**Background**

A rental firm hires out camera drones by the day to survey, inspection and film crews. Each crew is new to the aircraft, packs it in a hurry and sometimes lands it hard. The firm needs an octocopter camera drone with a steadied camera, which its own staff can keep in service between hires.

**Goals**

- Carry 2 kg of payload, camera mount included.
- Take off at 10 kg and hover for 12 minutes on 1.35 kW from 22.2 V batteries, with 20% of the charge left.
- Stay in the air after the loss of one motor.
- Aim the camera from straight down to 25° above the horizon, and at least 130° to either side.
- Pack for a car and be made ready again by hand, in a way that a new crew can't get wrong. A broken arm must be replaced on site.
- Let the pilot stop all rotors from the ground.

**Constraints**

- At most 1.8 m across the turning blades. Packed for the car, the body must fit 800 x 700 x 550 mm, standing as it flies.
- Land at 1 m/s with full payload, on grass or on smooth floors, without damage.
- The firm's payloads clamp to two round rails of 16 mm at 192 mm centres. One hand tool must be enough to change a payload.
- Outdoor use; it must get home through a passing shower.
- 200 aircraft a year. The firm pays about 9,000 dollars for each, so parts and labour should stay under 4,500, and tooling under 30,000 in all.
- The maker is a small aircraft builder with a general machine and assembly shop. It has regular suppliers of castings, forgings, composites, sheet metal, tube, plastics, rubber, printed parts, circuit boards and finishing.

---

**1. Loads, from the weight that the pieces really add up to**

The pieces add up to about 11.4 kg, an estimate until the first aircraft is weighed. That is over the 10 kg asked, so I size for it: 112 N. Only about 1.2 kg of it is payload; the full 2 kg makes about 12.2 kg, or 120 N.

- Full thrust is 8 x 30 = 240 N, or 2.1 times the weight. With one motor dead, the other seven can still give about 170 N with roll, pitch and yaw in balance, or 1.5 times.
- A landing at 1 m/s gives about 820 N on ground that grips the skids, by estimate.
- A full climb pulls hardest on the payload if the aircraft is light. At the 10 kg asked each rail carries 1 kg x 9.81 x 240/98 = 24 N; I use 25. A landing loads it with 820 N x 1/11.4 = 72 N.

**2. Eight 16-inch propellers in one ring**

Four coaxial pairs, set just clear of the hull, would span only 1.2 m, but the lower propellers work in the wash of the upper ones, and the hover target has no power to spare. Single 20-inch propellers would need less power, but span 1.97 m. 18-inch ones span 1.79 m, which leaves 10 mm.

With 16-inch propellers the motors stand at 600 mm radius, 459 mm apart. The tips pass at 53 mm and the span is 1,606 mm.

The drive is direct. Hover takes about 200 W a motor at 4,600 rpm (482 rad/s), so at most 0.41 N m against 0.45 rated, or 0.44 with the full payload: the motors' heat must be measured. Each shaft runs in two bearings. The motor sits on an aluminium mount riveted and bonded into the arm, so the pod is only a fairing.

**3. Aluminium arms, because of the price**

Carbon tubes and a laid-up carbon hull would be lighter, but dearer tube and 200 hulls a year laid up by hand work against the cost aim. Aluminium tube it is, and the mass target pays for it.

The 30 x 1 tube sees 30 N x 246 mm / 639 mm³ = 12 MPa against about 95 in fatigue, so stiffness decides, not strength. The arms' bending modes should stay under the 72 to 77 Hz of hover; I estimate 21 to 60 Hz. A stiffer arm or core could lift them into it.

**4. Arms that plug in, keyed by rotor direction**

Folding arms would stay on the body in the car, and a broken one would have to be unwired inside the hull. So each arm is a 34.94 mm spigot in a 35 mm sleeve, drawn home by a knurled M44 x 1 ring nut. The three motor phases connect in the same push.

A single key, on top for one hand and below for the other, would let an upside-down arm into the wrong socket, and the aircraft would tip over at take-off. So each hand has two 3 mm keys, 90° apart for clockwise rotors and 120° for anticlockwise ones, and its own root and sleeve. However it is turned, an arm of the wrong hand stops 9.5 mm short, before its contacts meet.

Arms of one hand can change places, so a coloured arm could mark a false nose. The pink is therefore on the shell: film, 25 mm wide, round its two nose sockets.

**5. Metal rings carry the arms, and the shell keeps the weather out**

Polycarbonate is about thirty times softer than aluminium, so the skin can't be the main structure. An upper ring and a floor frame clamp the eight sleeves. An arm's 30 N x 444 mm = 13.3 N m becomes 325 N in each, 41 mm apart. Eight pillars join the floor frame to the belly plate.

**6. Two leaf-spring bows for hard landings**

Rigid legs would pass the blow to the hull. Each bow is a 6 mm strip of 7075. On a slippery floor it takes the whole moment: 205 N x 262 mm = 54 N m at its M6 bolts. A plain 20 mm strip has (20 - 6.6) x 36/6 = 80 mm³ there, and would yield at 670 MPa. The crown is therefore 45 mm wide: 212 mm³ and 253 MPa, against about 500. The legs stay 20 mm wide.

**7. Rails open at the tail, and a camera head without slip rings**

The 16 mm rails, at the 192 mm centres asked, hang from the front bow only, so that a payload slides on from behind. The gimbal's plate passes 6.5 mm under the rear bow, and its screw heads 1.5 mm under that bow's bolts. As cantilevers they see 72 N x 115 mm / 166 mm³ = 50 MPa in a landing, against about 240. Four set screws with one key size clamp the hooks, and two spring clips back them up.

Pan, roll and tilt have hollow-shaft motors rated at 0.2 N m.

- **Tilt:** the 150 g camera, with its middle 18 mm ahead of the axis, asks 0.026 N m.
- **Roll:** the 92 g tilt motor at 37 mm asks 0.034 N m. The roll arm adds about 0.01, which the camera roughly balances.
- **Pan:** on a level aircraft it has only friction and inertia. At a lean of 30° the 92 g roll motor, 51 mm off the axis, adds 0.023 N m, and the brackets rather more than half of that. An extra 20 x 32 bearing carries the hanging head.

Pan stops at 148° each way, so the leads simply twist in the shafts. The gimbal is built standing on its rail plate, and turned over to fly. The rails take it either way round, but the camera has its full aim only with the roll motor toward the tail. So the supply lead leaves at the roll motor's end, with 135 mm outside the case. About 125 mm take it round to the tail socket; with the gimbal turned round it would need at least 156 mm.

**8. Power, cables and the stop**

Two 8 Ah packs hold 355 Wh. Each has an anti-spark plug and a 125 A fuse. The eight speed controllers lie on thermal pads on the belly plate, which cools them. Phase leads run inside the arms; signal leads pass the deck in grommets of 13 mm bore. There are no hoses.

Motor commands pass a gate that needs no firmware. It opens only while the arming switch is latched and the radio receiver's own output is on.

**Making**

- Shell halves and dome: vacuum-formed, as cheap tools suit 200 a year. The shell splits at its widest plane, so both halves leave the tool.
- Pod halves: injection-moulded ASA. At 1,600 a year of each they earn moulds, and need draft.
- Upper ring, floor frame, deck, belly plate and the gimbal's hook, damped and pan plates: flat laser-cut 6061.
- Skid tees, rail hangers and the gimbal's cage plate: milled 6061.
- Dome ring, gasket and bonding tape: laser-cut sheet.
- Rail hooks and controller carrier: laser-cut, in 6061 and steel. Dome catch: bent from spring strip.
- Circuit boards: etched and populated FR4.
- Skid foam: sawn lengths of foam tube.
- Sleeves, roots, nuts, mounts and caps: turned, then milled or drilled where needed.
- Arms, skids and rails: sawn drawn tube.
- Bows: laser-cut, rolled, drilled and grooved.
- Gimbal brackets: 5052, which bends better than 6061-T6, with one bend each.
- Controller cover, button guide and gimbal case: printed nylon.
- Bought: motors, propellers, packs, connectors, radios, camera, hinge, bearings and fasteners.

**Assembly**

1. Fit standoffs, switch, lamp, boards, pillars and bows to the belly plate, then tape on the lower shell.
2. Screw the sleeves between floor frame and upper ring, lower this core in and plug in the phases.
3. Bond on the upper shell. Stick the pink film round the two nose sockets. Fit the release button, skids and rails.
4. Lower the wired deck through the 300 mm hatch.
5. Build and plug in the arms. Strap in the packs, fit the dome, then the propellers.
6. Build the gimbal, slide it on from the tail, clamp it and plug it in.

In service the dome opens with one button, and arms change by hand. The shell is bonded for good, so a damaged sleeve goes back to the maker. The firm's staff should be able to mend it, so the seam, and the shell's bonds to the sleeves, must be made to open.

**Check**

- Take-off at 10 kg: missed, about 11.4 kg, and 12.2 with the full payload. Carbon tubes and bows would save about 0.8 of their 1.8 kg by estimate, so 1.4 kg must come off elsewhere, but not by a carbon hull, which would screen the radios. The price and the arms' modes must then be worked out again; or will the firm accept the weight and a shorter hover?
- Hover of 12 minutes on 1.35 kW: missed, about 10½ minutes on 1.6 kW, or 9½ on 1.8 kW at 12.2 kg. At 10 kg it would take 1.6 kW x (10/11.4)^1.5 = 1.3 kW and last 13 minutes, too close to count on until it is measured in flight.
- Payload of 2 kg: met by the rails, missed by the gimbal's dampers as drawn. Eight balls of 200 g suit the present camera, but carry only 1.6 kg; for a much heavier one, eight of 300 g would carry 2.4 kg, but aren't in the model yet.
- One motor lost: to be tested.
- Camera aim: met on a level aircraft, straight down to 30° up and 148° either side of the nose, with the roll motor toward the tail. Missed if it leans back over 3° or forward over 8°: the tilt stops must move apart, and the clearances be worked out. The other way round, the gimbal can't be plugged in.
- Span: met, 1,606 of 1,800 mm. Packed body: met, 723 x 610 x 486 mm in 800 x 700 x 550.
- Landing at 1 m/s: to be tested by dropping. As the feet spread, bow stress may reach about 340 MPa. The camera hangs about 65 mm up, and a much harder landing on a slippery floor could ground it.
- Arms by hand: met. Not wrongly: met for the arms' places, missed for their nuts and the packs. An arm enters only sockets of its rotor's hand, and only the right way up, but its motor runs with the nut left loose, so the sleeve needs a mark that a tight nut hides; and a new crew can still plug in a full pack beside an empty one. The pink on the nose sockets is small, and must be tried from afar.
- One tool for payloads: met, a 2 mm hex key; clips and plug come off by hand.
- Stop from the ground: to be tested. The receiver must hold its output on when the link is lost, or the aircraft falls.
- Shower: to be tested. Gasket, O-rings and drains help, but the boards are uncoated, and the motors unsealed. The boards need coating before release.
- Cost: not costed. Both the 4,500 dollars an aircraft and the 30,000 of tooling need quotes. Aluminium for carbon and formed shells serve it.

Other weak spots: one rocking mode may lie near 70 Hz, so the first aircraft gets a tap test, and softer rings if it does. The gimbal motors may give only half their rated torque. The arm connectors may need custom mouldings. Packs must be within 0.3 V of each other when fitted. A full one plugged in beside an empty one could set it alight, so the power board needs an ideal diode for each; their heat, and the voltage when slowing rotors feed current back, have to be worked out. These diodes and the carbon tubes and bows aren't in the model below yet; the diodes must be before its release.

design.py (build123d, millimetres) builds the pieces and their assembly, and ends with product, the parts list, where each made piece names the folder of its shop programs. Its other words: bodies: what moves as one, the first standing still; joins: how the copies of a body hold; joints: a tree, each at 0 in the pose drawn; after: joints that move first; holds_by: the pair that keeps a setting, or hand, or load; stops: copies that meet at the end of a range; followers: pushed along until they touch; cables: drawn only; order: each copy with the way it comes from, and how far; show: about six seconds of the product at work; beside: lies by the product; bends: pressed aside as the other moves; in_place: wound, tied or threaded where it sits; limbs: a latch, tab or flap that bends as part of its piece; yearly: how many are made in a year; spec: the ratings, loads, sizes and flows of such a product; drives: what moves each axis; tools: tool points with their payload; balances: it walks, flies, swims or balances. Part 1 of 4:

FILE: design.py
import functools
import math
from bisect import bisect
from itertools import accumulate

from build123d import *

# Octocopter with its camera gimbal, which stands upside down on the floor below it. The nose points to -y.

# Layout. Heights in the aircraft count from the plane of the arms, radii from its middle.
ARM_Z = 350
MOTOR_R = 600
ARMS = 8
ARM_ANGLES = [22.5 + 45 * k for k in range(ARMS)]
BLADE_ANGLES = [147, 160, 48, 66, 123, 167, 11, 178]
HANDS = [-1, 1] * (ARMS // 2)  # 1 turns anticlockwise from above
NOSE_ARMS = [5, 6]
M25_CLEAR, M3_CLEAR, M4_CLEAR, M6_CLEAR = 2.9, 3.4, 4.5, 6.6
M3_SINK, TAPPING_PILOT = 6.72, 2.4  # for an ISO 10642 M3 head, and for a 2.9 tapping screw in plastic
WIDE_WASHER = (12, 3.2, 1)
PLATE = 2
GLUE = 0.1  # bond line

# Shell
WALL = 2
SHELL_R, SIDE_R, SHOULDER_R, CHINE_R = 181, 118, 5, 30
LAND_Z, BELLY_Z = 40, -61.5
SOCKET_D, SOCKET_END, SOCKET_BLEND = 42.2, 229, 18
HATCH_R, OPENING_R = 150, 127
TAPE_T, TAPE_R = 0.5, (127.5, 137.5)  # elastic bond between shell and belly plate

# Dome
DOME_R, DOME_LOW, DOME_TOP, DOME_WALL = 174.5, 41, 136, 1.5
DOME_SKIRT, DOME_DRAFT, DOME_KNEE = 10.5, 0.4, 4
DOME_RING_R, DOME_RING_T = (146, 172.6), 3
GASKET_R, GASKET_T = (151, 158), 10  # extra-soft semi-closed EPDM foam, 3 kPa when squeezed to 7
HINGE_Y, HINGE_L, HINGE_LEAF, HINGE_T, HINGE_K, HINGE_PIN = 178, 40, 17, 3, 7, 3  # at the tail, its nested leaves bedded in silicone
HINGE_HOLE_Y, HINGE_FIXED_X, HINGE_MOVING_X, HINGE_WAY, HINGE_STOP = 166, 15, 5.5, 7, (2.4, 2)
HINGE_Z = LAND_Z + HINGE_K / 2
DOME_RING_Z = LAND_Z + HINGE_K
NOTCH_CUTTER, NOTCH_Y, NOTCH_L, NOTCH_H = 20, 177, 30, 6.4
DOME_OPENS = 120  # on the hinge's own stop, clear of the propellers

# Dome latch at the nose: a tongue of the upper ring stands through the window of a leaf spring, until a button pushes the leaf off it
CATCH_T, CATCH_W, CATCH_BEND, CATCH_WINDOW = 0.5, 24, 2, (13, 6)
CATCH_FREE = 2  # degrees that the leaf is bent further than it sits: it holds the button out with about 3 N
CATCH_R, CATCH_HOLE_R, CATCH_HOLE_Y = 143, 163, 7
CATCH_PATH = [(167, 0), (CATCH_R + CATCH_T / 2, 0), (CATCH_R + CATCH_T / 2, -41), (137, -52)]  # radius and height of its middle line
CATCH_Z = DOME_RING_Z + DOME_RING_T
TONGUE_R, TONGUE_W = 141.5, 10
BUTTON_D, BUTTON_SHANK, BUTTON_HOLE, BUTTON_FACE, BUTTON_Z, BUTTON_TRAVEL, BUTTON_TAP = 14, 7.7, 14.5, 180.8, 13, 3.5, 9
GUIDE, GUIDE_BORE, GUIDE_HOLE_Y = (18, 26, 13), 8, 9
GUIDE_R = CATCH_R + CATCH_T + 1.65 + WIDE_WASHER[2]  # the head of the button's screw rests on the leaf

# Arm coupling: sleeve, keyed spigot and ring nut
# Two keys stand at a spacing of their own for each hand, so an arm enters only a sleeve of its own hand, and only the right way up.
# They are in their slots 8 from home, before the contacts meet at 6.5. Two more keys clock the plug in the spigot and the socket in the sleeve.
SLEEVE_R, SLEEVE_L, SLEEVE_D = 150, 89, 38
HEAD_D, HEAD_L, HEAD_BORE, FLAT_Z, HEAD_HOLE, HEAD_TAP = 46, 10, 22, 19.5, 8, 6.8
HEAD_SCREW_X, LIP_W, LIP_TOP, LIP_SLOT = 6, 2, 21.3, (2.1, 27)  # the lip sits in a slot of the ring, and aims the sleeve
SLEEVE_ROOM, SPIGOT_SEAT, SOCKET_STEP = 34, 35, 38
THREAD_D, THREAD_PITCH, THREAD_L = 44, 1, 7
KEY_D, KEY_L, KEY_X, KEY_SLOT, KEY_SLOT_L = 3, 6, 8, 3.1, 10
KEY_ANGLES = {-1: (0, 90), 1: (0, 120)}  # by hand, about the arm's axis
PLUG_KEY_X, PLUG_KEY_Z, SOCKET_KEY_L = 31, 11.2, 10
JOINT_R = SLEEVE_R + SLEEVE_L
SPIGOT_D, SPIGOT_L, SPIGOT_BORE = 34.94, 36, 30
O_RING_X, O_RING_W, O_RING_D, O_RING_CORD = 24, 2.15, 32.6, 1.5
FLANGE_D, FLANGE_L, FLANGE_LEAD = 42.4, 2, 0.4
SEAL_BORE, LOCK_BORE, LOCK_SEAT = 32.5, 42, 44.8  # O-rings: the spigot's seal, and a friction lock between nut and flange
CONTACT_R, CONTACT_D, CONTACT_L, CONTACT_ANGLES = 6, 3.5, 7, (200, 90, -20)  # unevenly spaced, so that they mate one way only
ARM_PLUG_L, PLUG_FLANGE, SOCKET_STEM, PHASE_PLUG = 10, (33, 1.5), (17, 36), (18, 12)

# Arm. The thin rings of the core give at its root, which keeps the arms' bending modes under the 70 to 78 Hz of hover:
# 21 to 55 Hz up and down and 50 to 60 Hz sideways. A stiffer core or arm would lift them into it.
ROOT_D, ROOT_STRAIGHT, ROOT_L, ROOT_NOSE, ROOT_ROOM, TUBE_SEAT = 38, 88, 115, 32, 35.6, 78
NUT_D, NUT_WAIST, NUT_L, NUT_RIM, NUT_LIP, NUT_BORE = 50, 48, 14.5, 3.5, 3, 38.4
TUBE_D, TUBE_WALL, TUBE_END = 30, 1, 26
TUBE_R = JOINT_R + TUBE_SEAT
TUBE_L = MOTOR_R - TUBE_END - TUBE_R
RIVET_X, RIVET_HOLE = 84.5, 3.1
BAND_R, BAND_L, BAND_T = 200, 25, 0.3  # pink film on the shell's two nose sockets, in halves

# Motor pod: rows along the arm of half width, depth, height and fullness
POD_R, POD_LOW, POD_HIGH, POD_FULL = 34.5, 20.5, 27, (3.2, 3.8)
POD_NECK = [(-48, 17, 17, 17, 0), (-42, 19, 17.6, 18.6, 0.1), (-35, 23, 18.6, 21.2, 0.3), (-28, 27, 19.5, 23.6, 0.55),
            (-21, 30.4, 20.1, 25.4, 0.78), (-14, 32.8, 20.4, 26.5, 0.93), (-7, 34.1, 20.5, 26.9, 1)]
POD_MOUTH, POD_DRAFT, POD_END_DRAFT = 49.5, 1.5, 3
POD_SADDLE, POD_RIB_X, POD_RIB_T = 3.5, -29, 1.4
POD_BOSS_X, POD_BOSS_D, POD_PILOT_L, POD_DRAIN = 19, 6, 9.5, 7
POD_GUIDES, POD_GUIDE_T, POD_GUIDE_H = (0, 80, -80), 1.1, 2.5

# Outrunner motor 4014: foot with four M3 on a 25 circle, propeller seat with two M3 at 12
MOTOR_Z, MOTOR_H, MOTOR_PCD, MOTOR_FOOT, MOTOR_BASE_D = -3, 32, 25, 4, 40
BELL_D, BELL_TOP, BELL_SEAT, STATOR_D, STATOR_H, STATOR_TUBE = 46.4, 27, 18, 40, 14, 16
SHAFT_D, MOTOR_BEARING, MOTOR_BEARING_Z = 4, (11, 4), (1.5, 20)
MOTOR_NOTCH = 6.8

# Motor mount: a hollow spigot, bonded and riveted in the tube, with a shelf for the motor. The pod is only its fairing
MOUNT_SPIGOT, MOUNT_BORE, MOUNT_COLLAR, MOUNT_WALL, MOUNT_WAY, MOUNT_RIVET_X = 30, 25, 1.5, 4.5, 12, -38
SHELF_END, SHELF_T, SHELF_BORE = 23, 4.5, 10

# Propeller 16 x 5.4: chord, thickness and rise at even steps from root to tip
PROP_R, PROP_PITCH, PROP_HUB, PROP_HUB_H, PROP_HOLES, CAP_T = 203, 137, 22, 8, 12, 3
CAP_CHAMFER = 0.6
BLADE_ROOT, BLADE_ROOT_ANGLES = 5, (2, 16, 22)
BLADE = [(15, 5, 0), (22, 4.6, 0.6), (36, 4.1, 2.6), (43, 3.6, 3.6), (43, 3.2, 3.8), (40, 2.8, 3.7),
         (36.5, 2.5, 3.5), (33, 2.2, 3.3), (29, 1.9, 3.1), (24.5, 1.6, 3), (19, 1.3, 3), (10, 0.9, 3)]

# Inner frame and deck
RING_R, FRAME_R = (146, 164), (144, 164)
PILLAR_R, PILLAR_L, BOW_PILLAR_FLATS, TAB_W, M6_HEAD_ROOM = 118, 40, 13, 22, 12.5
FRAME_Z = -FLAT_Z - PLATE
BELLY_R, DRAIN_X, CLINCH_HOLE = 138, 104, 4.2
DECK_R, DECK_T, DECK_NOTCH_R, DECK_NOTCH_W = 138, 1.5, 131, 22
DECK_Z = -FLAT_Z + DECK_T
BATTERY, BATTERY_X, MAT = (62, 155, 50), 68, (58, 150, 1.5)
STRAP_W, STRAP_T, STRAP_Y = 20, 1.5, 45
PACK_PLUG, PACK_AT, PACK_FLANGE, PACK_HOLES, PACK_SHROUD, PACK_PIN = (28, 14), (52, -93), (48, 18, 4), 39, 12, 8
FC_SIDE, FC_HOLES, FC_STAND, FC_COVER_H, BOARD_T = 54, 45, 5, 11.4, 1.6
GEL, GEL_AT = 8, (20, 15)  # four gel cubes under a steel carrier: 75 g on 3.5 N/mm is 34 Hz, half the rotors' rate in hover
FC_Z = DECK_Z + GEL + FC_STAND
FC_SOCKETS = {"left": (-23.5, 0, -90), "right": (23.5, 0, 90), "power": (-11.5, -23.5, 0), "telemetry": (0.5, -23.5, 0), "switch": (12, -23.5, 0),
              "GPS": (-11, 23.5, 180), "receiver": (1.5, 23.5, 180), "gimbal": (12, 23.5, 180)}
SIDE_WAY_X, END_WAYS, DECK_WAY_D, DECK_WAY_BORE = 28.5, [(-11.5, -36), (11.5, -36), (12, 36)], 16, 13  # grommets that an eight-pole JST GH plug passes
DECK_WAYS = [(-SIDE_WAY_X, 0), (SIDE_WAY_X, 0), *END_WAYS]
POST_AT, POST_D, POST_L, GPS_PLATE_D, GPS = (-9, 56), 10, 100, 54, (50, 14)
RECEIVER, RECEIVER_AT = (33, 47, 15), (14, 78)
TELEMETRY, TELEMETRY_AT = (23, 57, 12), (-8, -78)
SWITCH_AT, SWITCH_THREAD, SWITCH_HOLE, SWITCH_BODY = (10, -104), 7, 7.2, 12  # in the belly plate
LAMP_AT, LAMP_THREAD, LAMP_HOLE, LAMP_BODY = (-10, -104), 8, 8.2, 12
TAIL_SOCKET, TAIL_AT, TAIL_WAY_Y, TAIL_WAY_D, TAIL_HOLE, TAIL_PLUG_L = (16, 36, 7.5), (16, 118), 113, 8, 9, 14  # for the payload, flat under the belly's tail

# Power board and speed controllers on the belly plate
POWER_R, POWER_HOLE_R, POWER_STAND = 50.5, 42, 8
OUTLET_R, OUTLET_PITCH = 44.5, 7.2  # one XT60U pair for each speed controller
XT60, XT60_KEY, XT60_WALL, XT60_SOCKET_H, XT60_NOSE, XT60_PLUG_H = (8.1, 15.6), 2.6, 0.7, 6, 7, 14
XT60_PIN, XT60_TAIL, XT60_HOLE = 3.5, (4.2, 3), 4.5
XT30_PITCH, XT30_PIN = 5, 2
INLET_HOLE, LEAD_HOLE = 4.4, 3  # for 10 and 14 AWG
INLETS = [(-22, -12), (-9, -22), (22, -12), (9, -22)]  # plus and minus of each battery
POWER_SOCKET, PAYLOAD_SOCKET = (-13.5, 25.5), (6, 26)
ESC, ESC_R, ESC_HOLE, ESC_STAND = (68, 38), 86, 15, 5
ESC_SUPPLY_X, ESC_SUPPLY_Y, ESC_PHASE_X, ESC_PHASE_Y, ESC_SOCKET = -26, 5.5, 30, 9, (-28.5, -14)
THERMAL_PAD, PAD_CORNER, PAD_X = (46, 22, 3.5), 2, 3  # squeezed to 3
POWER_Z, ESC_Z = BELLY_Z - PLATE + POWER_STAND, BELLY_Z - PLATE + ESC_STAND

# Landing gear
BOW_W, BOW_T, BOW_FLAT, BOW_KNEE, BOW_LINK, BOW_SWEEP = 20, 6, 117, (70, 25), 6, (340, 52)  # bends: radius and angle
BOW_CROWN_W, BOW_TAPER, BOW_BLEND = 45, 16, 20  # wide from knee to knee; the inner edge runs in to the leg's width over the sweep's first degrees, blended at both ends
BOW_GROOVE_W, BOW_GROOVE_DEPTH, BOW_GROOVE_CUTTER = 3, 3.3, 20  # along the crown's underside, for each hanger's rear lip
BOW_CHAMFER = 0.4
BOW_Y = PILLAR_R * math.sin(math.radians(45))
BOW_Z = ARM_Z + BELLY_Z - PLATE - BOW_T / 2
SKID_D, SKID_WALL, SKID_L = 12, 2, 606
FOAM_D, FOAM_CORE, FOAM_L, FOAM_Y = 31, 27, 115, 305
SKID_Z = FOAM_D / 2
TEE_D, TEE_TAIL, TEE_T, TEE_GAP, TEE_HOLE, TEE_HOLE_Y, MILL_R = 17, 26, 4.5, 12, 19, 5, 3.2

# Payload rails
# They hang from the front bow alone and are free at the tail. The gimbal is turned over and slid on from behind, its plate passing 6.5 under the rear bow
# and 3.2 under that bow's bolts, until its front lobes meet the hangers. Four set screws clamp its hooks, and a clip behind each rear hook keeps it on.
RAIL_D, RAIL_WALL, RAIL_L, RAIL_X, RAIL_Z = 16, 1, 256, 96, -95
HANGER_T, HANGER_D, HANGER_NECK, HANGER_FOOT, HANGER_FOOT_T, HANGER_HOLES = 25, 22, 16, (-31, 21), 8.5, (-26, 16.5)
HANGER_LIP, HANGER_CHANNEL, HANGER_POCKET = 3, BOW_W + 0.2, (12.5, 4)  # a channel straddles the bow from its front edge to its groove, a pocket clears the bow's bolt
HANGER_H = BELLY_Z - PLATE - BOW_T - RAIL_Z
RAIL_FRONT = -BOW_Y - HANGER_T / 2
CLIP_D, CLIP_L, CLIP_HOLE = 3.2, 60, 3.7  # DIN 11024

# Gimbal, heights from the floor
GIMBAL_AT = (8, 88)
HOOK_PLATE, LOBE_AT, LOBE_D, HOOK_PLATE_WINDOW = 184, (109, 101), 28, (76, 50)
LOBE_HOLE_AT, LOBE_HOLE = (115, 104), 5
HOOK_Y, HOOK_T, HOOK_H, HOOK_D, HOOK_BORE, HOOK_FOOT, HOOK_HOLE = 96, 8, 17, 23, 16.6, (-14, 13), (-9, 7)
HOOK_TAP, HOOK_DRILL, HOOK_BOSS = 7, 8.2, 8
PAYLOAD_Y = RAIL_FRONT + HANGER_T + LOBE_AT[1] + LOBE_D / 2  # the gimbal's middle in flight
CLIP_Y = PAYLOAD_Y + HOOK_Y + HOOK_T / 2 + CLIP_D / 2 + 0.5
DAMPERS = [(x, y) for x in (-50, -20, 20, 50) for y in (-38, 38)]
DAMPER_LIP, DAMPER_NECK, DAMPER_BALL, DAMPER_GAP = (12, 2), 8, 15, 11
DROP_PIN_AT, DROP_PIN_L, DROP_HOLE = (35, 38), 16, 9  # anti-drop pins stand free in the damped plate, and their washers catch it after 3
BLOCK, BLOCK_H, BLOCK_CORNER, BLOCK_WALL, BLOCK_POSTS = (122, 100), 30, 5, 1.6, (106, 40)
FRONT_POST_X, FRONT_POST_Y, BLOCK_WINDOW = 14, -45.2, (38, 24)
BLOCK_PORT, BLOCK_PORT_X, BLOCK_PORT_Z = (24, 12), -36, 19
PAYLOAD_LEAD_X, PAYLOAD_PLUG_Y = -5, -187  # the supply lead leaves at the roll motor's end, and its free 135 reach the tail socket only with that end at the tail
CAGE, CAGE_POSTS, CAGE_H, CAGE_T, CAGE_BEARING = 78, 66, 25, 6, (20, 32, 7)
PAN_STOP_R, PAN_HUB_D, PAN_HUB_H, PAN_PILOT_L = 30, 23, 13, 3
CAGE_FLOAT = 4  # wide screw holes let the cage settle on the motor's axis
GIMBAL_MOTOR, ROTOR_PCD, ROTOR_BORE = (42, 21), 14, 8  # foot with four M3 on MOTOR_PCD, rotor with four M2.5
YAW_T, YAW_W, YAW_REACH, ROLL_T, ROLL_W, ROLL_REACH, CRADLE_T, ARM_EYE = 4, 28, 62, 3, 30, 48, 2, 36
HEAD_Z, HEAD_ROLL = 153, 54
TILT_SWEEP, STOP_R, STOP_POST, STOP_LUG, OVERTRAVEL = 120, 26, (6, 25), 10, 3  # posts stop roll and tilt just past their working range
ROLL_RANGE, TILT_RANGE = (-2 * HEAD_ROLL - OVERTRAVEL, OVERTRAVEL), (-OVERTRAVEL, TILT_SWEEP + OVERTRAVEL)
YAW_WAY, ROLL_WAY = 45, 27  # holes for the leads, below each motor
BUSH_D, BUSH_BORE, BUSH_FLANGE = 6.5, 5.5, (8.5, 0.8)
CAMERA, LENS, LENS_X, CAMERA_HOLES = (72, 40, 32), (36, 36), 4, (6, -14)
HOOK_PLATE_Z = DAMPER_LIP[1]
BLOCK_Z = HOOK_PLATE_Z + PLATE + DAMPER_GAP
PAN_PLATE_Z = BLOCK_Z + PLATE + BLOCK_H
PAN_Z = PAN_PLATE_Z + PLATE
HUB_Z = PAN_Z + GIMBAL_MOTOR[1]
CAGE_Z = PAN_Z + CAGE_H
YAW_Z = HUB_Z + PAN_HUB_H
ROLL_FACE = YAW_REACH - GIMBAL_MOTOR[1]
TILT_FACE = ROLL_REACH - GIMBAL_MOTOR[1]
CAMERA_X = TILT_FACE - CRADLE_T - 2.5 - CAMERA[0] / 2
CONTROLLER, CONTROLLER_X, VIDEO, VIDEO_X = (50, 50, 12), -20, (23, 57, 12), 30
CONVERTER, CONVERTER_X = (14, 26, 7), 51  # 12 V for the camera

UPRIGHT = (Align.CENTER, Align.CENTER, Align.MIN)
HANGING = (Align.CENTER, Align.CENTER, Align.MAX)


def polar(r, angle):
    return r * math.cos(math.radians(angle)), r * math.sin(math.radians(angle))


def turned(profile):
    """A round piece about X from its half section of (x, diameter)."""
    with BuildPart() as piece:
        with BuildSketch():
            Polygon(*[(x, d / 2) for x, d in profile], align=None)
        revolve(axis=Axis.X)
    return piece.part


def tube(d, bore, length):
    with BuildPart() as piece:
        with BuildSketch(Plane.YZ):
            Circle(d / 2)
            Circle(bore / 2, mode=Mode.SUBTRACT)
        extrude(amount=length)
    return piece.part


def plate(outline, thickness):
    with BuildPart() as piece:
        extrude(outline, amount=thickness)
    return piece.part


# ---------------------------------------------------------------- Shell and dome

LAND_HOLES, DOME_HOLES = ([(s * x, HINGE_HOLE_Y) for s in (-1, 1)] for x in (HINGE_FIXED_X, HINGE_MOVING_X))
CATCH_HOLES = [(s * CATCH_HOLE_Y, -CATCH_HOLE_R) for s in (-1, 1)]
GUIDE_HOLES = [(s * GUIDE_HOLE_Y, -GUIDE_R - GUIDE[0] / 2) for s in (-1, 1)]


@functools.cache
def hull(inset, reach):
    """The body with its eight blended sockets, inset from the outer skin."""
    top, bottom = LAND_Z - inset, BELLY_Z + TAPE_T + inset
    side_at = lambda z: (SHELL_R - SIDE_R + math.sqrt((SIDE_R - inset) ** 2 - z * z), z)
    with BuildPart() as body:
        with BuildSketch(Plane.XZ) as half:
            with BuildLine():
                side = ThreePointArc(side_at(top), side_at(0), side_at(bottom))
                Polyline(side @ 1, (0, bottom), (0, top), side @ 0)
            make_face()
            fillet(half.vertices().group_by(Axis.Y)[-1].sort_by(Axis.X)[-1], SHOULDER_R - inset)
            fillet(half.vertices().group_by(Axis.Y)[0].sort_by(Axis.X)[-1], CHINE_R - inset)
        revolve(axis=Axis.Z)
        with PolarLocations(HATCH_R, ARMS, ARM_ANGLES[0]):
            Cylinder(SOCKET_D / 2 - inset, reach - HATCH_R, rotation=(90, 90, 0), align=UPRIGHT)
        fillet(body.edges().filter_by(GeomType.BSPLINE), SOCKET_BLEND + inset)
    return body.part


@functools.cache
def skin():
    with BuildPart() as shell:
        add(hull(0, SOCKET_END))
        add(hull(WALL, SOCKET_END + 6), mode=Mode.SUBTRACT)
    return shell.part


def make_upper_shell():
    with BuildPart() as shell:
        add(skin())
        split(bisect_by=Plane.XY, keep=Keep.TOP)
        with Locations((0, 0, LAND_Z)):
            Hole(HATCH_R, 2 * WALL)
        with Locations(*[(*p, LAND_Z) for p in LAND_HOLES]):
            Hole(M3_CLEAR / 2, 2 * WALL)
        with Locations(Plane.XZ.offset(BUTTON_FACE + 1)), Locations((0, BUTTON_Z)):
            Hole(BUTTON_HOLE / 2, 4 * WALL)
    return shell.part


def make_lower_shell():
    with BuildPart() as shell:
        add(skin())
        split(bisect_by=Plane.XY, keep=Keep.BOTTOM)
        with Locations((0, 0, BELLY_Z)):
            Cylinder(OPENING_R, 4 * WALL, mode=Mode.SUBTRACT)
    return shell.part


def dome_body(inset, below=0):
    knee = (DOME_R - DOME_DRAFT, DOME_LOW + DOME_SKIRT)
    rise = DOME_TOP - knee[1]
    crown = (knee[0] ** 2 + rise ** 2) / (2 * rise)
    with BuildPart() as body:
        with BuildSketch(Plane.XZ) as half:
            with BuildLine():
                r = knee[0] - inset
                arc = RadiusArc((r, DOME_TOP - crown + math.sqrt((crown - inset) ** 2 - r * r)), (0, DOME_TOP - inset), inset - crown)
                Polyline(arc @ 1, (0, DOME_LOW - below), (DOME_R - inset + DOME_DRAFT * below / DOME_SKIRT, DOME_LOW - below), arc @ 0)
            make_face()
            fillet(half.vertices().group_by(Axis.Y)[1], DOME_KNEE - inset)
        revolve(axis=Axis.Z)
    return body.part


def make_dome():
    with BuildPart() as dome:
        add(dome_body(0))
        add(dome_body(DOME_WALL, 1), mode=Mode.SUBTRACT)
        with BuildSketch(Plane.XY.offset(DOME_LOW)):  # notch for the hinge
            with Locations((0, NOTCH_Y)):
                SlotCenterToCenter(NOTCH_L, NOTCH_CUTTER)
        extrude(amount=NOTCH_H, mode=Mode.SUBTRACT)
    return dome.part


def make_dome_ring():
    with BuildSketch() as outline:
        Circle(DOME_RING_R[1])
        Circle(DOME_RING_R[0], mode=Mode.SUBTRACT)
        with Locations(*DOME_HOLES, *CATCH_HOLES):
            Circle(M3_CLEAR / 2, mode=Mode.SUBTRACT)
        with Locations(*LAND_HOLES):  # ways to the fixed leaf's screws
            Circle(HINGE_WAY / 2, mode=Mode.SUBTRACT)
    return plate(outline.sketch, DOME_RING_T)


def flat_ring(inner, outer, thickness):
    with BuildSketch() as outline:
        Circle(outer)
        Circle(inner, mode=Mode.SUBTRACT)
    return plate(outline.sketch, thickness)


def make_hatch_gasket():
    return flat_ring(*GASKET_R, GASKET_T)


def make_bonding_tape():
    return flat_ring(*TAPE_R, TAPE_T)


def make_dome_catch():
    """Leaf spring on the dome ring, x pointing outward. Its window's lower edge hooks square under the tongue; its slanted end leads it on."""
    with BuildPart() as catch:
        with BuildSketch(Plane.XZ):
            with BuildLine() as middle:
                FilletPolyline(*[(r, z + CATCH_T / 2) for r, z in CATCH_PATH], radius=CATCH_BEND + CATCH_T / 2)
            trace(middle.line, line_width=CATCH_T)
        extrude(amount=CATCH_W / 2, both=True)
        with BuildSketch(Plane.YZ.offset(CATCH_R)):
            with Locations((0, FLAT_Z - CATCH_Z + CATCH_WINDOW[1] / 2)):
                RectangleRounded(*CATCH_WINDOW, 0.5)
        extrude(amount=CATCH_T, mode=Mode.SUBTRACT)
        with Locations(*[(CATCH_HOLE_R, s * CATCH_HOLE_Y, CATCH_T) for s in (-1, 1)]):
            Hole(M3_CLEAR / 2, CATCH_T)
    return catch.part


BUTTON_L, BUTTON_STEP = BUTTON_FACE - GUIDE_R, GUIDE[0] + BUTTON_TRAVEL
BUTTON_OUTSIDE = [(0, BUTTON_SHANK - 0.6), (0.3, BUTTON_SHANK), (BUTTON_STEP, BUTTON_SHANK), (BUTTON_STEP, BUTTON_D), (BUTTON_L - 0.5, BUTTON_D), (BUTTON_L, BUTTON_D - 1)]


def make_release_button():
    with BuildPart() as button:
        add(turned([(0, 0), *BUTTON_OUTSIDE, (BUTTON_L, 0)]))
        with Locations(Plane.ZY):
            Hole(1.5, BUTTON_TAP)
            Hole(1.25, BUTTON_TAP + 1.2)
    return button.part


def make_button_guide():
    """Hangs under the upper ring; the origin is on the button's axis."""
    with BuildPart() as guide:
        with BuildSketch(Plane.YZ):
            RectangleRounded(*GUIDE[1:], 1)
            Circle(GUIDE_BORE / 2, mode=Mode.SUBTRACT)
        extrude(amount=GUIDE[0])
        with Locations(*[(GUIDE[0] / 2, s * GUIDE_HOLE_Y) for s in (-1, 1)]):
            Hole(TAPPING_PILOT / 2)
    return guide.part


def hinge_leaf(side, lands, hole_x):
    """One leaf of the shut hinge; the pin lies along X through the origin. Its screws are reached when the dome is open."""
    with BuildPart() as leaf:
        for x, wide in lands:
            with Locations((x, -HINGE_LEAF / 2, side * (HINGE_K - HINGE_T) / 2)):
                Box(wide, HINGE_LEAF, HINGE_T)
            with Locations((x, 0, 0)):
                Cylinder(HINGE_K / 2, wide, rotation=(0, 90, 0))
        with Locations(*[Plane((s * hole_x, HINGE_HOLE_Y - HINGE_Y, side * (HINGE_K / 2 - HINGE_T)), z_dir=(0, 0, -side)) for s in (-1, 1)]):
            CounterSinkHole(M3_CLEAR / 2, M3_SINK / 2, counter_sink_angle=90)
    return leaf.part


def make_hinge_fixed_leaf():
    lands = [(s * HINGE_FIXED_X, HINGE_L / 4) for s in (-1, 1)]
    with BuildPart() as leaf:
        add(hinge_leaf(-1, lands, HINGE_FIXED_X))
        Cylinder(HINGE_PIN / 2, HINGE_L, rotation=(0, 90, 0))
        with Locations(Rot(-DOME_OPENS, 0, 0) * Pos(0, -HINGE_STOP[0] / 2 - 0.6, HINGE_K / 2)):  # the bar on which the moving leaf's back stops
            Box(HINGE_L, *HINGE_STOP, align=UPRIGHT)
            for x, wide in lands:
                with Locations((x, 0)):
                    Box(wide, HINGE_STOP[0], HINGE_K / 2, align=HANGING)
    return leaf.part


def make_hinge_moving_leaf():
    with BuildPart() as leaf:
        add(hinge_leaf(1, [(0, HINGE_L / 2 - 0.1)], HINGE_MOVING_X))
        Cylinder(HINGE_PIN / 2, HINGE_L, rotation=(0, 90, 0), mode=Mode.SUBTRACT)
    return leaf.part


# ---------------------------------------------------------------- Inner frame

SLEEVE_HOLES = [(Rot(0, 0, a) * Pos(SLEEVE_R + HEAD_SCREW_X, s * HEAD_HOLE)).position for a in ARM_ANGLES for s in (-1, 1)]
DECK_PILLARS, BOW_PILLARS = ([polar(PILLAR_R, first + 90 * k) for k in range(4)] for first in (0, 45))
ESC_HOLES = [(Rot(0, 0, a) * Pos(ESC_R, s * ESC_HOLE)).position for a in ARM_ANGLES for s in (-1, 1)]
POWER_HOLES = [polar(POWER_HOLE_R, 90 * k) for k in range(4)]
PACK_SCREWS = [(s * PACK_AT[0] + n * PACK_HOLES / 2, PACK_AT[1]) for s in (-1, 1) for n in (-1, 1)]
TAIL_SCREWS = [(TAIL_AT[0], TAIL_WAY_Y + s * TAIL_HOLE) for s in (-1, 1)]
FC_POSTS = [(sx * FC_HOLES / 2, sy * FC_HOLES / 2) for sx in (-1, 1) for sy in (-1, 1)]


def lip_slots(hand):
    with BuildSketch() as slots:
        with Locations(*[Rot(0, 0, a) * Pos(SLEEVE_R + LIP_W / 2, 0) for a, own in zip(ARM_ANGLES, HANDS) if own == hand]):
            SlotOverall(*LIP_SLOT[::-1], rotation=90)
    return slots.sketch


def make_upper_ring():
    with BuildSketch() as outline:
        Circle(RING_R[1])
        Circle(RING_R[0], mode=Mode.SUBTRACT)
        with Locations((0, -TONGUE_R)):
            RectangleRounded(TONGUE_W, TONGUE_W, 1, align=(Align.CENTER, Align.MAX))
        add(lip_slots(-1), mode=Mode.SUBTRACT)
        with Locations(*SLEEVE_HOLES, *GUIDE_HOLES):
            Circle(M3_CLEAR / 2, mode=Mode.SUBTRACT)
    return plate(outline.sketch, PLATE)


def make_floor_frame():
    with BuildSketch() as outline:
        Circle(FRAME_R[1])
        Circle(FRAME_R[0], mode=Mode.SUBTRACT)
        with PolarLocations((PILLAR_R + FRAME_R[0]) / 2, ARMS):
            SlotCenterToCenter(FRAME_R[0] - PILLAR_R, TAB_W)
        fillet(outline.vertices().filter_by(lambda v: abs(math.hypot(v.X, v.Y) - FRAME_R[0]) < 0.01 and abs(v.Y) > 1), 8)
        add(lip_slots(1), mode=Mode.SUBTRACT)
        with Locations(*SLEEVE_HOLES):
            Circle(M3_CLEAR / 2, mode=Mode.SUBTRACT)
        with Locations(*DECK_PILLARS):
            Circle(M4_CLEAR / 2, mode=Mode.SUBTRACT)
        with Locations(*BOW_PILLARS):
            Circle(M6_CLEAR / 2, mode=Mode.SUBTRACT)
    return plate(outline.sketch, PLATE)


def make_belly_plate():
    with BuildSketch() as outline:
        Circle(BELLY_R)
        for places, d in ((DECK_PILLARS, M4_CLEAR), (BOW_PILLARS, M6_CLEAR), (ESC_HOLES + POWER_HOLES, CLINCH_HOLE), (TAIL_SCREWS, M3_CLEAR),
                          ([(TAIL_AT[0], TAIL_WAY_Y)], TAIL_WAY_D), ([SWITCH_AT], SWITCH_HOLE), ([LAMP_AT], LAMP_HOLE)):
            with Locations(*places):
                Circle(d / 2, mode=Mode.SUBTRACT)
        with GridLocations(DRAIN_X, 0, 3, 1):  # drains, which also vent the shell
            Circle(2, mode=Mode.SUBTRACT)
    return plate(outline.sketch, PLATE)


def make_deck():
    strap_x = BATTERY[0] / 2 + STRAP_T
    with BuildSketch() as outline:
        Circle(DECK_R)
        with PolarLocations(DECK_NOTCH_R + 10, ARMS, ARM_ANGLES[0]):  # ways for the motor leads
            SlotCenterToCenter(20, DECK_NOTCH_W, mode=Mode.SUBTRACT)
        with Locations(*[(s * PACK_AT[0], PACK_AT[1] + PACK_PLUG[1] / 2 + 0.2) for s in (-1, 1)]):  # open to the rim, so that the pack sockets go in and out on their leads
            RectangleRounded(PACK_PLUG[0] + 0.4, DECK_R, 1, align=(Align.CENTER, Align.MAX), mode=Mode.SUBTRACT)
        fillet(outline.vertices().filter_by(lambda v: abs(math.hypot(v.X, v.Y) - DECK_R) < 0.01 and abs(v.Y) > 1), 3)
        with Locations((-BATTERY_X, 0), (BATTERY_X, 0)):
            with GridLocations(2 * strap_x, 2 * STRAP_Y, 2, 2):
                RectangleRounded(5, STRAP_W + 4, 1.5, mode=Mode.SUBTRACT)
            with GridLocations(16, 48, 3, 3):
                SlotOverall(40, 10, rotation=90, mode=Mode.SUBTRACT)
        with GridLocations(12, 0, 3, 1):
            SlotOverall(32, 7, rotation=90, mode=Mode.SUBTRACT)
        for places, d in ((DECK_PILLARS + [POST_AT], M4_CLEAR), (BOW_PILLARS, M6_HEAD_ROOM), (PACK_SCREWS, CLINCH_HOLE), (DECK_WAYS, DECK_WAY_D)):
            with Locations(*places):
                Circle(d / 2, mode=Mode.SUBTRACT)
    return plate(outline.sketch, DECK_T)


SLEEVE_RAMP = (THREAD_D - SLEEVE_D) / 2
SLEEVE_OUTSIDE = [(SLEEVE_L, THREAD_D - 1.6), (SLEEVE_L - 0.8, THREAD_D), (SLEEVE_L - THREAD_L + 0.5, THREAD_D), (SLEEVE_L - THREAD_L + 0.5 - SLEEVE_RAMP, SLEEVE_D),
                  (HEAD_L + 0.5, SLEEVE_D), (HEAD_L, SLEEVE_D + 1), (HEAD_L, HEAD_D), (0, HEAD_D)]
SLEEVE_INSIDE = [(SLEEVE_L, SPIGOT_SEAT + 1), (SLEEVE_L - 1.5, SPIGOT_SEAT), (SOCKET_STEP, SPIGOT_SEAT), (SOCKET_STEP, SLEEVE_ROOM),
                 (HEAD_L + 2, SLEEVE_ROOM), (HEAD_L + 2, HEAD_BORE), (0, HEAD_BORE)]


def socket_sleeve(hand):
    with BuildPart() as sleeve:
        add(turned(SLEEVE_OUTSIDE + SLEEVE_INSIDE[::-1]))
        for face, start in ((Plane.XY.offset(FLAT_Z), LIP_W), (Plane.XY.rotated((180, 0, 0)).offset(FLAT_Z), 0)):
            with Locations(face):
                with Locations((start, 0)):
                    Box(HEAD_L + 1, HEAD_D, HEAD_D, align=(Align.MIN, Align.CENTER, Align.MIN), mode=Mode.SUBTRACT)
                with Locations(*[(HEAD_SCREW_X, s * HEAD_HOLE) for s in (-1, 1)]):
                    Hole(1.5, HEAD_TAP)
                    Hole(1.25, HEAD_TAP + 1.2)
        with Locations((0, 0, LIP_TOP)):
            Box(HEAD_L, HEAD_D, HEAD_D, align=UPRIGHT, mode=Mode.SUBTRACT)
        with Locations((HEAD_SCREW_X, 0, FLAT_Z)):
            Hole(KEY_D / 2, FLAT_Z)
        for angle in KEY_ANGLES[hand]:
            with BuildSketch(Plane.XY.rotated((angle, 0, 0))):
                with Locations((SLEEVE_L, 0)):
                    SlotOverall(2 * KEY_SLOT_L, KEY_SLOT)
            extrude(amount=THREAD_D, mode=Mode.SUBTRACT)
    return sleeve.part


def make_clockwise_socket_sleeve():
    return socket_sleeve(-1)


def make_anticlockwise_socket_sleeve():
    return socket_sleeve(1)


# ---------------------------------------------------------------- Arms

ROOT_OUTSIDE = [(-SPIGOT_L, SPIGOT_D - 1), (-SPIGOT_L + 1.5, SPIGOT_D), (0, SPIGOT_D), (0, FLANGE_D), (FLANGE_L - FLANGE_LEAD, FLANGE_D), (FLANGE_L, FLANGE_D - 2 * FLANGE_LEAD),
                (FLANGE_L, ROOT_D), (ROOT_STRAIGHT, ROOT_D), (ROOT_L, ROOT_NOSE)]
ROOT_INSIDE = [(-SPIGOT_L, SPIGOT_BORE + 0.6), (-SPIGOT_L + 0.3, SPIGOT_BORE), (2, SPIGOT_BORE), (10, ROOT_ROOM), (TUBE_SEAT - 6, ROOT_ROOM), (TUBE_SEAT - 2, TUBE_D - 2 * TUBE_WALL),
               (TUBE_SEAT, TUBE_D - 2 * TUBE_WALL), (TUBE_SEAT, TUBE_D + 2 * GLUE), (ROOT_L - 0.3, TUBE_D + 2 * GLUE), (ROOT_L, TUBE_D + 2 * GLUE + 0.6)]


def arm_root(hand):
    with BuildPart() as root:
        add(turned(ROOT_OUTSIDE + ROOT_INSIDE[::-1]))
        with Locations((-O_RING_X - O_RING_W / 2, 0, 0)):
            add(tube(FLANGE_D, O_RING_D, O_RING_W), mode=Mode.SUBTRACT)
        with Locations((-KEY_X, 0, 0)):
            for angle in KEY_ANGLES[hand]:
                Cylinder(KEY_D / 2, ROOT_D, rotation=(angle, 0, 0), align=UPRIGHT, mode=Mode.SUBTRACT)
        with Locations((-PLUG_KEY_X, 0, 0)):
            Cylinder(KEY_D / 2, ROOT_D, align=UPRIGHT, mode=Mode.SUBTRACT)
        with Locations((RIVET_X, 0, 0)):
            Cylinder(RIVET_HOLE / 2, ROOT_D, rotation=(90, 0, 0), align=UPRIGHT, mode=Mode.SUBTRACT)
    return root.part


def make_clockwise_arm_root():
    return arm_root(-1)


def make_anticlockwise_arm_root():
    return arm_root(1)


NUT_FACE = NUT_L - NUT_LIP
NUT_OUTSIDE = [(0, NUT_D - 1), (0.5, NUT_D), (NUT_RIM - 1, NUT_D), (NUT_RIM, NUT_WAIST), (NUT_L - NUT_RIM, NUT_WAIST), (NUT_L - NUT_RIM + 1, NUT_D), (NUT_L - 0.5, NUT_D), (NUT_L, NUT_D - 1)]
NUT_RELIEF = (NUT_FACE - FLANGE_L, LOCK_SEAT)
NUT_INSIDE = [(0, THREAD_D + 0.6), (0.3, THREAD_D), (NUT_RELIEF[0], THREAD_D), NUT_RELIEF, (NUT_FACE, NUT_RELIEF[1]), (NUT_FACE, NUT_BORE), (NUT_L, NUT_BORE)]


def make_ring_nut():
    """Knurled between its two rims."""
    return turned(NUT_OUTSIDE + NUT_INSIDE[::-1])


TUBE_HOLES = [(RIVET_X - TUBE_SEAT, -1), *[(TUBE_L + TUBE_END + MOUNT_RIVET_X, side) for side in (-1, 1)]]  # for the rivets: place and side


def make_arm_tube():
    with BuildPart() as arm:
        add(tube(TUBE_D, TUBE_D - 2 * TUBE_WALL, TUBE_L))
        for x, side in TUBE_HOLES:
            with Locations((x, 0, 0)):
                Cylinder(RIVET_HOLE / 2, TUBE_D, rotation=(-90 * side, 0, 0), align=UPRIGHT, mode=Mode.SUBTRACT)
    return arm.part


def make_nose_band():
    """Covers one shell half's side of a nose socket."""
    with BuildPart() as band:
        add(tube(SOCKET_D + 2 * BAND_T, SOCKET_D, BAND_L))
        split(bisect_by=Plane.XY.offset(0.5), keep=Keep.TOP)
    return band.part


def pod_section(x, half, high, power):
    """Half an outline across X, from the seam over the crown, or under it if high is negative."""
    lean = math.tan(math.radians(POD_DRAFT)) * abs(high)
    turns = [k * math.pi / 400 for k in range(401)]
    rise = [abs(math.sin(t)) ** (2 / power) if 0 < k < 400 else 0 for k, t in enumerate(turns)]
    fine = [Vector(x, (half - lean * r) * math.copysign(abs(math.cos(t)) ** (2 / power), math.cos(t)), high * r) for t, r in zip(turns, rise)]
    run = [0, *accumulate((b - a).length for a, b in zip(fine, fine[1:]))]
    spots = [(bisect(run, s := run[-1] * k / 12) - 1, s) for k in range(1, 12)]
    points = [fine[0], *(fine[i] + (fine[i + 1] - fine[i]) * ((s - run[i]) / (run[i + 1] - run[i])) for i, s in spots), fine[-1]]
    ways = [Vector(0, -lean, way * high).normalized() * (run[-1] / 12) for way in (1, -1)]
    return Wire([Edge.make_spline(points, ways, parameters=list(range(13)), scale=False), Edge.make_line(fine[-1], fine[0])])


@functools.cache
def pod_body(side, inset):
    """The pod above (1) or below (-1) its seam: a neck that swells into a round bowl."""
    high, power = (POD_HIGH, POD_FULL[0]) if side > 0 else (POD_LOW, POD_FULL[1])
    rows = [(x, half - inset * (1 + 0.12 * (x < -15)), (top if side > 0 else low) - inset, 2 + (power - 2) * full) for x, half, low, top, full in POD_NECK]
    for angle in range(0, 85, 12):
        x, half = polar(POD_R - inset, 90 - angle)
        out = x / (POD_R - inset)
        rows.append((x, half, (high - inset) * (1 - out ** power) ** (1 / power), power - (power - 2.4) * out * out))
    body = Solid.make_loft([pod_section(x, half, side * h, n) for x, half, h, n in rows])
    along, up = polar(1, POD_END_DRAFT)
    return body if inset else body.split(Plane((POD_NECK[0][0] + 0.05, 0, 0), z_dir=(along, 0, -side * up)))


def pod_fittings(side):
    """What stands inside a pod half: the tube's saddles, and in the bowl the boss for its screw."""
    neck = POD_NECK[0][0]
    with BuildPart() as fittings:
        with Locations((neck, 0, 0)):
            Box(2 * POD_SADDLE, 2 * POD_R, 2 * POD_R)
        with BuildSketch(Plane.XY.offset(side * POD_R)):
            with Locations((POD_RIB_X, 0)):
                Rectangle(POD_RIB_T + 0.4, 2 * POD_R)
        extrude(amount=-side * (POD_R - 6), taper=0.5)
        add(Pos(neck - 5, 0, 0) * turned([(0, 0), (0, TUBE_D + 2 * GLUE), (30, TUBE_D + 2 * GLUE), (30, 0)]), mode=Mode.SUBTRACT)
        if side < 0:
            with Locations((POD_BOSS_X, 0, MOTOR_Z - SHELF_T)):
                Cone(POD_BOSS_D / 2 + 0.3, POD_BOSS_D / 2, POD_LOW, align=HANGING)
                Cone(TAPPING_PILOT / 2 - 0.1, TAPPING_PILOT / 2, POD_PILOT_L, align=HANGING, mode=Mode.SUBTRACT)
    return fittings.part


def pod_guides():
    """Three tongues on the bowl's wall that centre the top."""
    inner = POD_R - WALL
    with BuildPart() as guides:
        with BuildSketch(*[Plane.XZ.rotated((0, 0, a)) for a in POD_GUIDES]):
            Polygon((inner - 2.4, -3), (inner - 2.3, POD_GUIDE_H), (inner - 0.9, POD_GUIDE_H), (inner - 0.4, 0), (inner + 0.6, 0), (inner + 0.2, -8), (inner - 2.5, -14), align=None)
        extrude(amount=POD_GUIDE_T, both=True)
        with BuildSketch(Plane.XY.offset(POD_GUIDE_H)):
            for angle in POD_GUIDES:
                with Locations(polar(inner, angle)):
                    Rectangle(10, POD_GUIDE_T, rotation=angle)
        extrude(amount=-POD_LOW, taper=-0.7, mode=Mode.INTERSECT)
    return guides.part


def pod_openings(side):
    """The motor's mouth in the top; drains under the motor screws in the bowl."""
    with BuildPart() as openings:
        if side > 0:
            with Locations((0, 0, 15)):
                Cone(POD_MOUTH / 2 + 0.15, POD_MOUTH / 2 - 0.15, 15, align=UPRIGHT)
        else:
            with Locations((0, 0, -15)), PolarLocations(MOTOR_PCD / 2, 4, 45):
                Cone(POD_DRAIN / 2 - 0.1, POD_DRAIN / 2 + 0.1, 10, align=HANGING)
    return openings.part


@functools.cache
def pod_room(side):
    with BuildPart() as room:
        add(pod_body(side, WALL))
        add(pod_fittings(side), mode=Mode.SUBTRACT)
        with Locations((POD_NECK[0][0] - 1, 0, 0)):
            Cylinder(TUBE_D / 2 + GLUE, 8, rotation=(0, 90, 0), align=UPRIGHT)
        add(pod_openings(side))
    return room.part


def make_pod_bowl():
    with BuildPart() as bowl:
        add(pod_body(-1, 0))
        add(pod_room(-1), mode=Mode.SUBTRACT)
        add(pod_guides())
    return bowl.part


def make_pod_top():
    with BuildPart() as top:
        add(pod_body(1, 0))
        add(pod_room(1), mode=Mode.SUBTRACT)
    return top.part


MOUNT_START, MOUNT_FACE, MOUNT_D = -TUBE_END - MOUNT_SPIGOT, MOUNT_COLLAR - TUBE_END, TUBE_D - 2 * TUBE_WALL - 2 * GLUE
MOUNT_FLOOR, MOUNT_WAY_END = MOUNT_FACE - MOUNT_WALL, MOUNT_FACE + 0.5
MOUNT_OUTSIDE = [(MOUNT_START, MOUNT_D - 1), (MOUNT_START + 0.5, MOUNT_D), (-TUBE_END, MOUNT_D), (-TUBE_END, TUBE_D), (SHELF_END, TUBE_D)]
MOUNT_INSIDE = [(MOUNT_START, MOUNT_BORE), (MOUNT_FLOOR, MOUNT_BORE), (MOUNT_FLOOR, MOUNT_WAY), (MOUNT_WAY_END, MOUNT_WAY), (MOUNT_WAY_END, 0), (SHELF_END, 0)]
SHELF_HOLES = [*[polar(MOTOR_PCD / 2, 45 + 90 * k) for k in range(4)], (POD_BOSS_X, 0)]


def make_motor_mount():
    """The origin is where the motor's axis crosses the arm's."""
    with BuildPart() as mount:
        add(turned(MOUNT_OUTSIDE + MOUNT_INSIDE[::-1]))
        for z, side in ((MOTOR_Z, Align.MIN), (MOTOR_Z - SHELF_T, Align.MAX)):
            with Locations((MOUNT_FACE, 0, z)):
                Box(2 * TUBE_D, 2 * TUBE_D, TUBE_D, align=(Align.MIN, Align.CENTER, side), mode=Mode.SUBTRACT)
        Hole(SHELF_BORE / 2)
        with Locations(*SHELF_HOLES):
            Hole(M3_CLEAR / 2)
        with Locations(Plane.XZ), Locations((MOUNT_RIVET_X, 0)):
            Hole(RIVET_HOLE / 2)
    return mount.part


CONTACTS = [polar(CONTACT_R, a) for a in CONTACT_ANGLES]  # y and z of the three phases
ARM_SOCKET_L = SLEEVE_L - SPIGOT_L - PLUG_FLANGE[1] - SOCKET_STEP - 0.5
STEM_R = SLEEVE_R + SOCKET_STEP - SOCKET_STEM[1]


def contact_pins():
    """Three pins with led-in tips, standing on the YZ plane toward -x."""
    pin = turned([(0, 0), (0, CONTACT_D), (1 - CONTACT_L, CONTACT_D), (-CONTACT_L, CONTACT_D - 1.5), (-CONTACT_L, 0)])
    return [Pos(0, y, z) * pin for y, z in CONTACTS]

def keyway(x, z):
    """Room for a key that stands on (x, 0, z)."""
    with BuildPart() as way:
        with Locations((x, 0, z - 0.2)):
            Box(ARM_PLUG_L, KEY_SLOT, SPIGOT_BORE, align=UPRIGHT)
    return way.part


def make_arm_socket():
    """Takes the arm's plug at one end, and the speed controller's at the end of its stem."""
    stem, end = SOCKET_STEM[0], -SOCKET_STEM[1]
    with BuildPart() as socket:
        add(turned([(end, 0), (end, HEAD_BORE - 2 * GLUE), (end + 8, HEAD_BORE - 2 * GLUE), (end + 8, stem), (0, stem), (0, SPIGOT_SEAT - GLUE), (4, SPIGOT_SEAT - GLUE), (4, 22),
                    (ARM_SOCKET_L, 22), (ARM_SOCKET_L, 0)]))
        add(keyway(HEAD_SCREW_X - SOCKET_STEP, FLAT_Z - SOCKET_KEY_L), mode=Mode.SUBTRACT)
        with Locations(Plane.YZ.offset(ARM_SOCKET_L), Plane.YZ.offset(end + CONTACT_L + 1)), Locations(*CONTACTS):
            Hole(CONTACT_D / 2, CONTACT_L + 1)
    return socket.part


def make_arm_plug():
    d, thick = PLUG_FLANGE
    with BuildPart() as plug:
        add(turned([(-thick, 0), (-thick, d), (0, d), (0, SPIGOT_BORE - GLUE), (ARM_PLUG_L, SPIGOT_BORE - GLUE), (ARM_PLUG_L, 0)]))
        add(keyway(SPIGOT_L - PLUG_KEY_X + 2, PLUG_KEY_Z), mode=Mode.SUBTRACT)
        with Locations((-thick, 0, 0)):
            add(contact_pins())
    return plug.part


def make_phase_plug():
    with BuildPart() as plug:
        Cylinder(PHASE_PLUG[0] / 2, PHASE_PLUG[1], rotation=(0, 90, 0), align=UPRIGHT)
        add(contact_pins())
    return plug.part


# ---------------------------------------------------------------- Motor and propeller

def make_motor_base():
    top = MOTOR_BEARING_Z[1] + MOTOR_BEARING[1]
    with BuildPart() as base:
        with BuildSketch():
            Circle(MOTOR_BASE_D / 2)
            with PolarLocations(MOTOR_BASE_D / 2, 4, 45):
                Circle(MOTOR_NOTCH, mode=Mode.SUBTRACT)
            with PolarLocations(MOTOR_PCD / 2, 4):
                Circle(1.5, mode=Mode.SUBTRACT)
        extrude(amount=MOTOR_FOOT)
        Cylinder(STATOR_TUBE / 2, top, align=UPRIGHT)
        Cylinder(MOTOR_BEARING[0] / 2 - 1, top, align=UPRIGHT, mode=Mode.SUBTRACT)
        Cylinder(MOTOR_BEARING[0] / 2, MOTOR_BEARING_Z[0] + MOTOR_BEARING[1], align=UPRIGHT, mode=Mode.SUBTRACT)
        with Locations((0, 0, top)):
            Hole(MOTOR_BEARING[0] / 2, MOTOR_BEARING[1])
    return base.part


def make_motor_windings():
    with BuildPart() as stator:
        with Locations((0, 0, 14.5)):
            Cylinder(STATOR_D / 2, STATOR_H)
            Cylinder(STATOR_D / 2 - 1, STATOR_H + 5)
            Cylinder(STATOR_TUBE / 2, MOTOR_H, mode=Mode.SUBTRACT)
            with PolarLocations(STATOR_D * 0.42, 12):
                Box(12, 1.6, MOTOR_H, mode=Mode.SUBTRACT)
    return stator.part


def make_motor_bell():
    shoulder = MOTOR_BEARING_Z[1] + MOTOR_BEARING[1]
    with BuildPart() as bell:
        with BuildSketch(Plane.XY.offset(MOTOR_FOOT + 0.5)):
            Circle(BELL_D / 2)
            Circle(STATOR_D / 2 + 0.3, mode=Mode.SUBTRACT)
            with PolarLocations(STATOR_D / 2, 14):  # gaps between the magnets
                Rectangle(4, 1.6, mode=Mode.SUBTRACT)
        extrude(amount=BELL_TOP - MOTOR_FOOT - 2)
        with BuildSketch(Plane.XY.offset(BELL_TOP - 1.5)):
            Circle(BELL_D / 2)
            with PolarLocations(15, 6, 30):
                RectangleRounded(9.5, 9, 2, mode=Mode.SUBTRACT)
        extrude(amount=1.5)
        chamfer(bell.edges().group_by(Axis.Z)[-1].sort_by(SortBy.LENGTH)[-1], 0.6)
        with Locations((0, 0, MOTOR_H)):
            Cylinder(BELL_SEAT / 2, MOTOR_H - BELL_TOP + 1.5, align=HANGING)
            Cylinder(3, MOTOR_H - shoulder, align=HANGING)
            with GridLocations(PROP_HOLES, 0, 2, 1):
                Hole(1.5, 6)
        with Locations((0, 0, 0.1)):
            Cylinder(SHAFT_D / 2, MOTOR_H + 5, align=UPRIGHT)
        with Locations((0, 0, MOTOR_BEARING_Z[0] - 0.7)):  # circlip groove
            add(Rot(0, -90, 0) * tube(6, 3.2, 0.65), mode=Mode.SUBTRACT)
    return bell.part


def shielded_bearing(bore, d, width):
    with BuildPart() as bearing:
        Cylinder(d / 2, width, align=UPRIGHT)
        with BuildSketch(Plane.XY, Plane.XY.offset(width - 0.3)):
            Circle(d / 2 - 0.9)
            Circle(bore / 2 + 1, mode=Mode.SUBTRACT)
        extrude(amount=0.3, mode=Mode.SUBTRACT)
        Cylinder(bore / 2 + 0.02, width, align=UPRIGHT, mode=Mode.SUBTRACT)
    return bearing.part


def make_motor_bearing():
    return shielded_bearing(SHAFT_D, *MOTOR_BEARING)


def make_motor_circlip():
    with BuildSketch() as outline:
        Circle(3.5)
        Circle(1.6, mode=Mode.SUBTRACT)
        with Locations((3, 0)):
            Rectangle(6, 2.7, mode=Mode.SUBTRACT)
    return plate(outline.sketch, 0.6)


def blade_section(k, hand):
    """A cambered aerofoil; its nose points the way that the propeller turns."""
    chord, thick, rise = BLADE[k]
    r = BLADE_ROOT + (PROP_R - BLADE_ROOT) * k / (len(BLADE) - 1)
    angle = BLADE_ROOT_ANGLES[k] if k < len(BLADE_ROOT_ANGLES) else math.degrees(math.atan(PROP_PITCH / (2 * math.pi * r)))
    along, up = polar(1, angle)
    points = []
    for t in range(-180, 181, 30):
        c, s = polar(1, t)
        u, w = chord * c / 2, thick * s * (0.45 + 0.18 * c) + 0.03 * chord * s * s * (k > 0) + 0.2 * t / 180
        points.append(Vector(r, hand * (u * along - w * up), PROP_HUB_H / 2 + rise + u * up + w * along))
    return Wire([Edge.make_spline(points, parameters=list(range(13))), Edge.make_line(points[-1], points[0])])


def make_propeller(hand):
    blade = Solid.make_loft([blade_section(k, hand) for k in range(len(BLADE))])
    with BuildPart() as propeller:
        Cylinder(PROP_HUB / 2, PROP_HUB_H, rotation=(0, 0, 90), align=UPRIGHT)
        add(blade)
        add(blade.rotate(Axis.Z, 180))
        Hole(SHAFT_D / 2 + 0.02)
        with GridLocations(PROP_HOLES, 0, 2, 1):
            Hole(1.6)
    return propeller.part


def make_propeller_cap():
    with BuildPart() as cap:
        Cylinder(PROP_HUB / 2, CAP_T, align=UPRIGHT)
        chamfer(cap.edges().group_by(Axis.Z)[-1], CAP_CHAMFER)
        Hole(SHAFT_D / 2)
        with Locations((0, 0, CAP_T)), GridLocations(PROP_HOLES, 0, 2, 1):
            CounterSinkHole(M3_CLEAR / 2, M3_SINK / 2, counter_sink_angle=90)
    return cap.part


# ---------------------------------------------------------------- Landing gear and payload rails

def bow_corners():
    """The middle line of half a bow from its crown: ends of flat, knee, link and sweep as (x, z), and the foot's slope."""
    x, z, slope, corners = BOW_FLAT, 0, 0, [(BOW_FLAT, 0)]
    for (radius, angle), straight in ((BOW_KNEE, BOW_LINK), (BOW_SWEEP, 0)):
        (c0, s0), (c1, s1) = polar(radius, slope), polar(radius, slope + angle)
        x, z, slope = x + s1 - s0, z + c1 - c0, slope + angle
        corners.append((x, z))
        if straight:
            x, z = x + polar(straight, slope)[0], z - polar(straight, slope)[1]
            corners.append((x, z))
    return corners, slope


BOW_CORNERS, FOOT_SLOPE = bow_corners()
FOOT_L = (BOW_Z + BOW_CORNERS[-1][1] - SKID_Z) / polar(1, FOOT_SLOPE)[1]  # from the sweep's end to the skid's axis
SKID_X = BOW_CORNERS[-1][0] + polar(FOOT_L, FOOT_SLOPE)[0]
FOOT = Pos(SKID_X, 0, SKID_Z - BOW_Z) * Rot(0, FOOT_SLOPE - 90, 0)  # on the skid's axis, z up the leg
TAPER_L = 2 * polar(BOW_SWEEP[0], BOW_TAPER / 2)[1]
TAPER = Pos(BOW_CORNERS[2][0], -BOW_W / 2, BOW_CORNERS[2][1]) * Rot(0, BOW_KNEE[1] + BOW_TAPER / 2, 0)  # on the straight edge at the sweep's start, x along the taper


def bow_outline():
    flat, knee, link, sweep = BOW_CORNERS
    end = (FOOT * Pos(0, 0, TEE_GAP)).position
    with BuildSketch() as outline:
        with BuildLine() as middle:
            Line((0, 0), flat)
            RadiusArc(flat, knee, BOW_KNEE[0])
            Line(knee, link)
            RadiusArc(link, sweep, BOW_SWEEP[0])
            Line(sweep, (end.X, end.Z))
        trace(middle.line, line_width=BOW_T)
        mirror(about=Plane.YZ)
    return outline.sketch


def bow_offcut():
    """What a leg loses of the crown's width: x counts from the sweep's start, y from the straight edge."""
    with BuildSketch() as offcut:
        Polygon((-BOW_BLEND, BOW_CROWN_W), (0, BOW_CROWN_W), (TAPER_L, BOW_W), (SKID_X, BOW_W), (SKID_X, 2 * BOW_CROWN_W), align=None)
        fillet(offcut.vertices().sort_by(Axis.X)[1:3], BOW_BLEND)
    return offcut.sketch
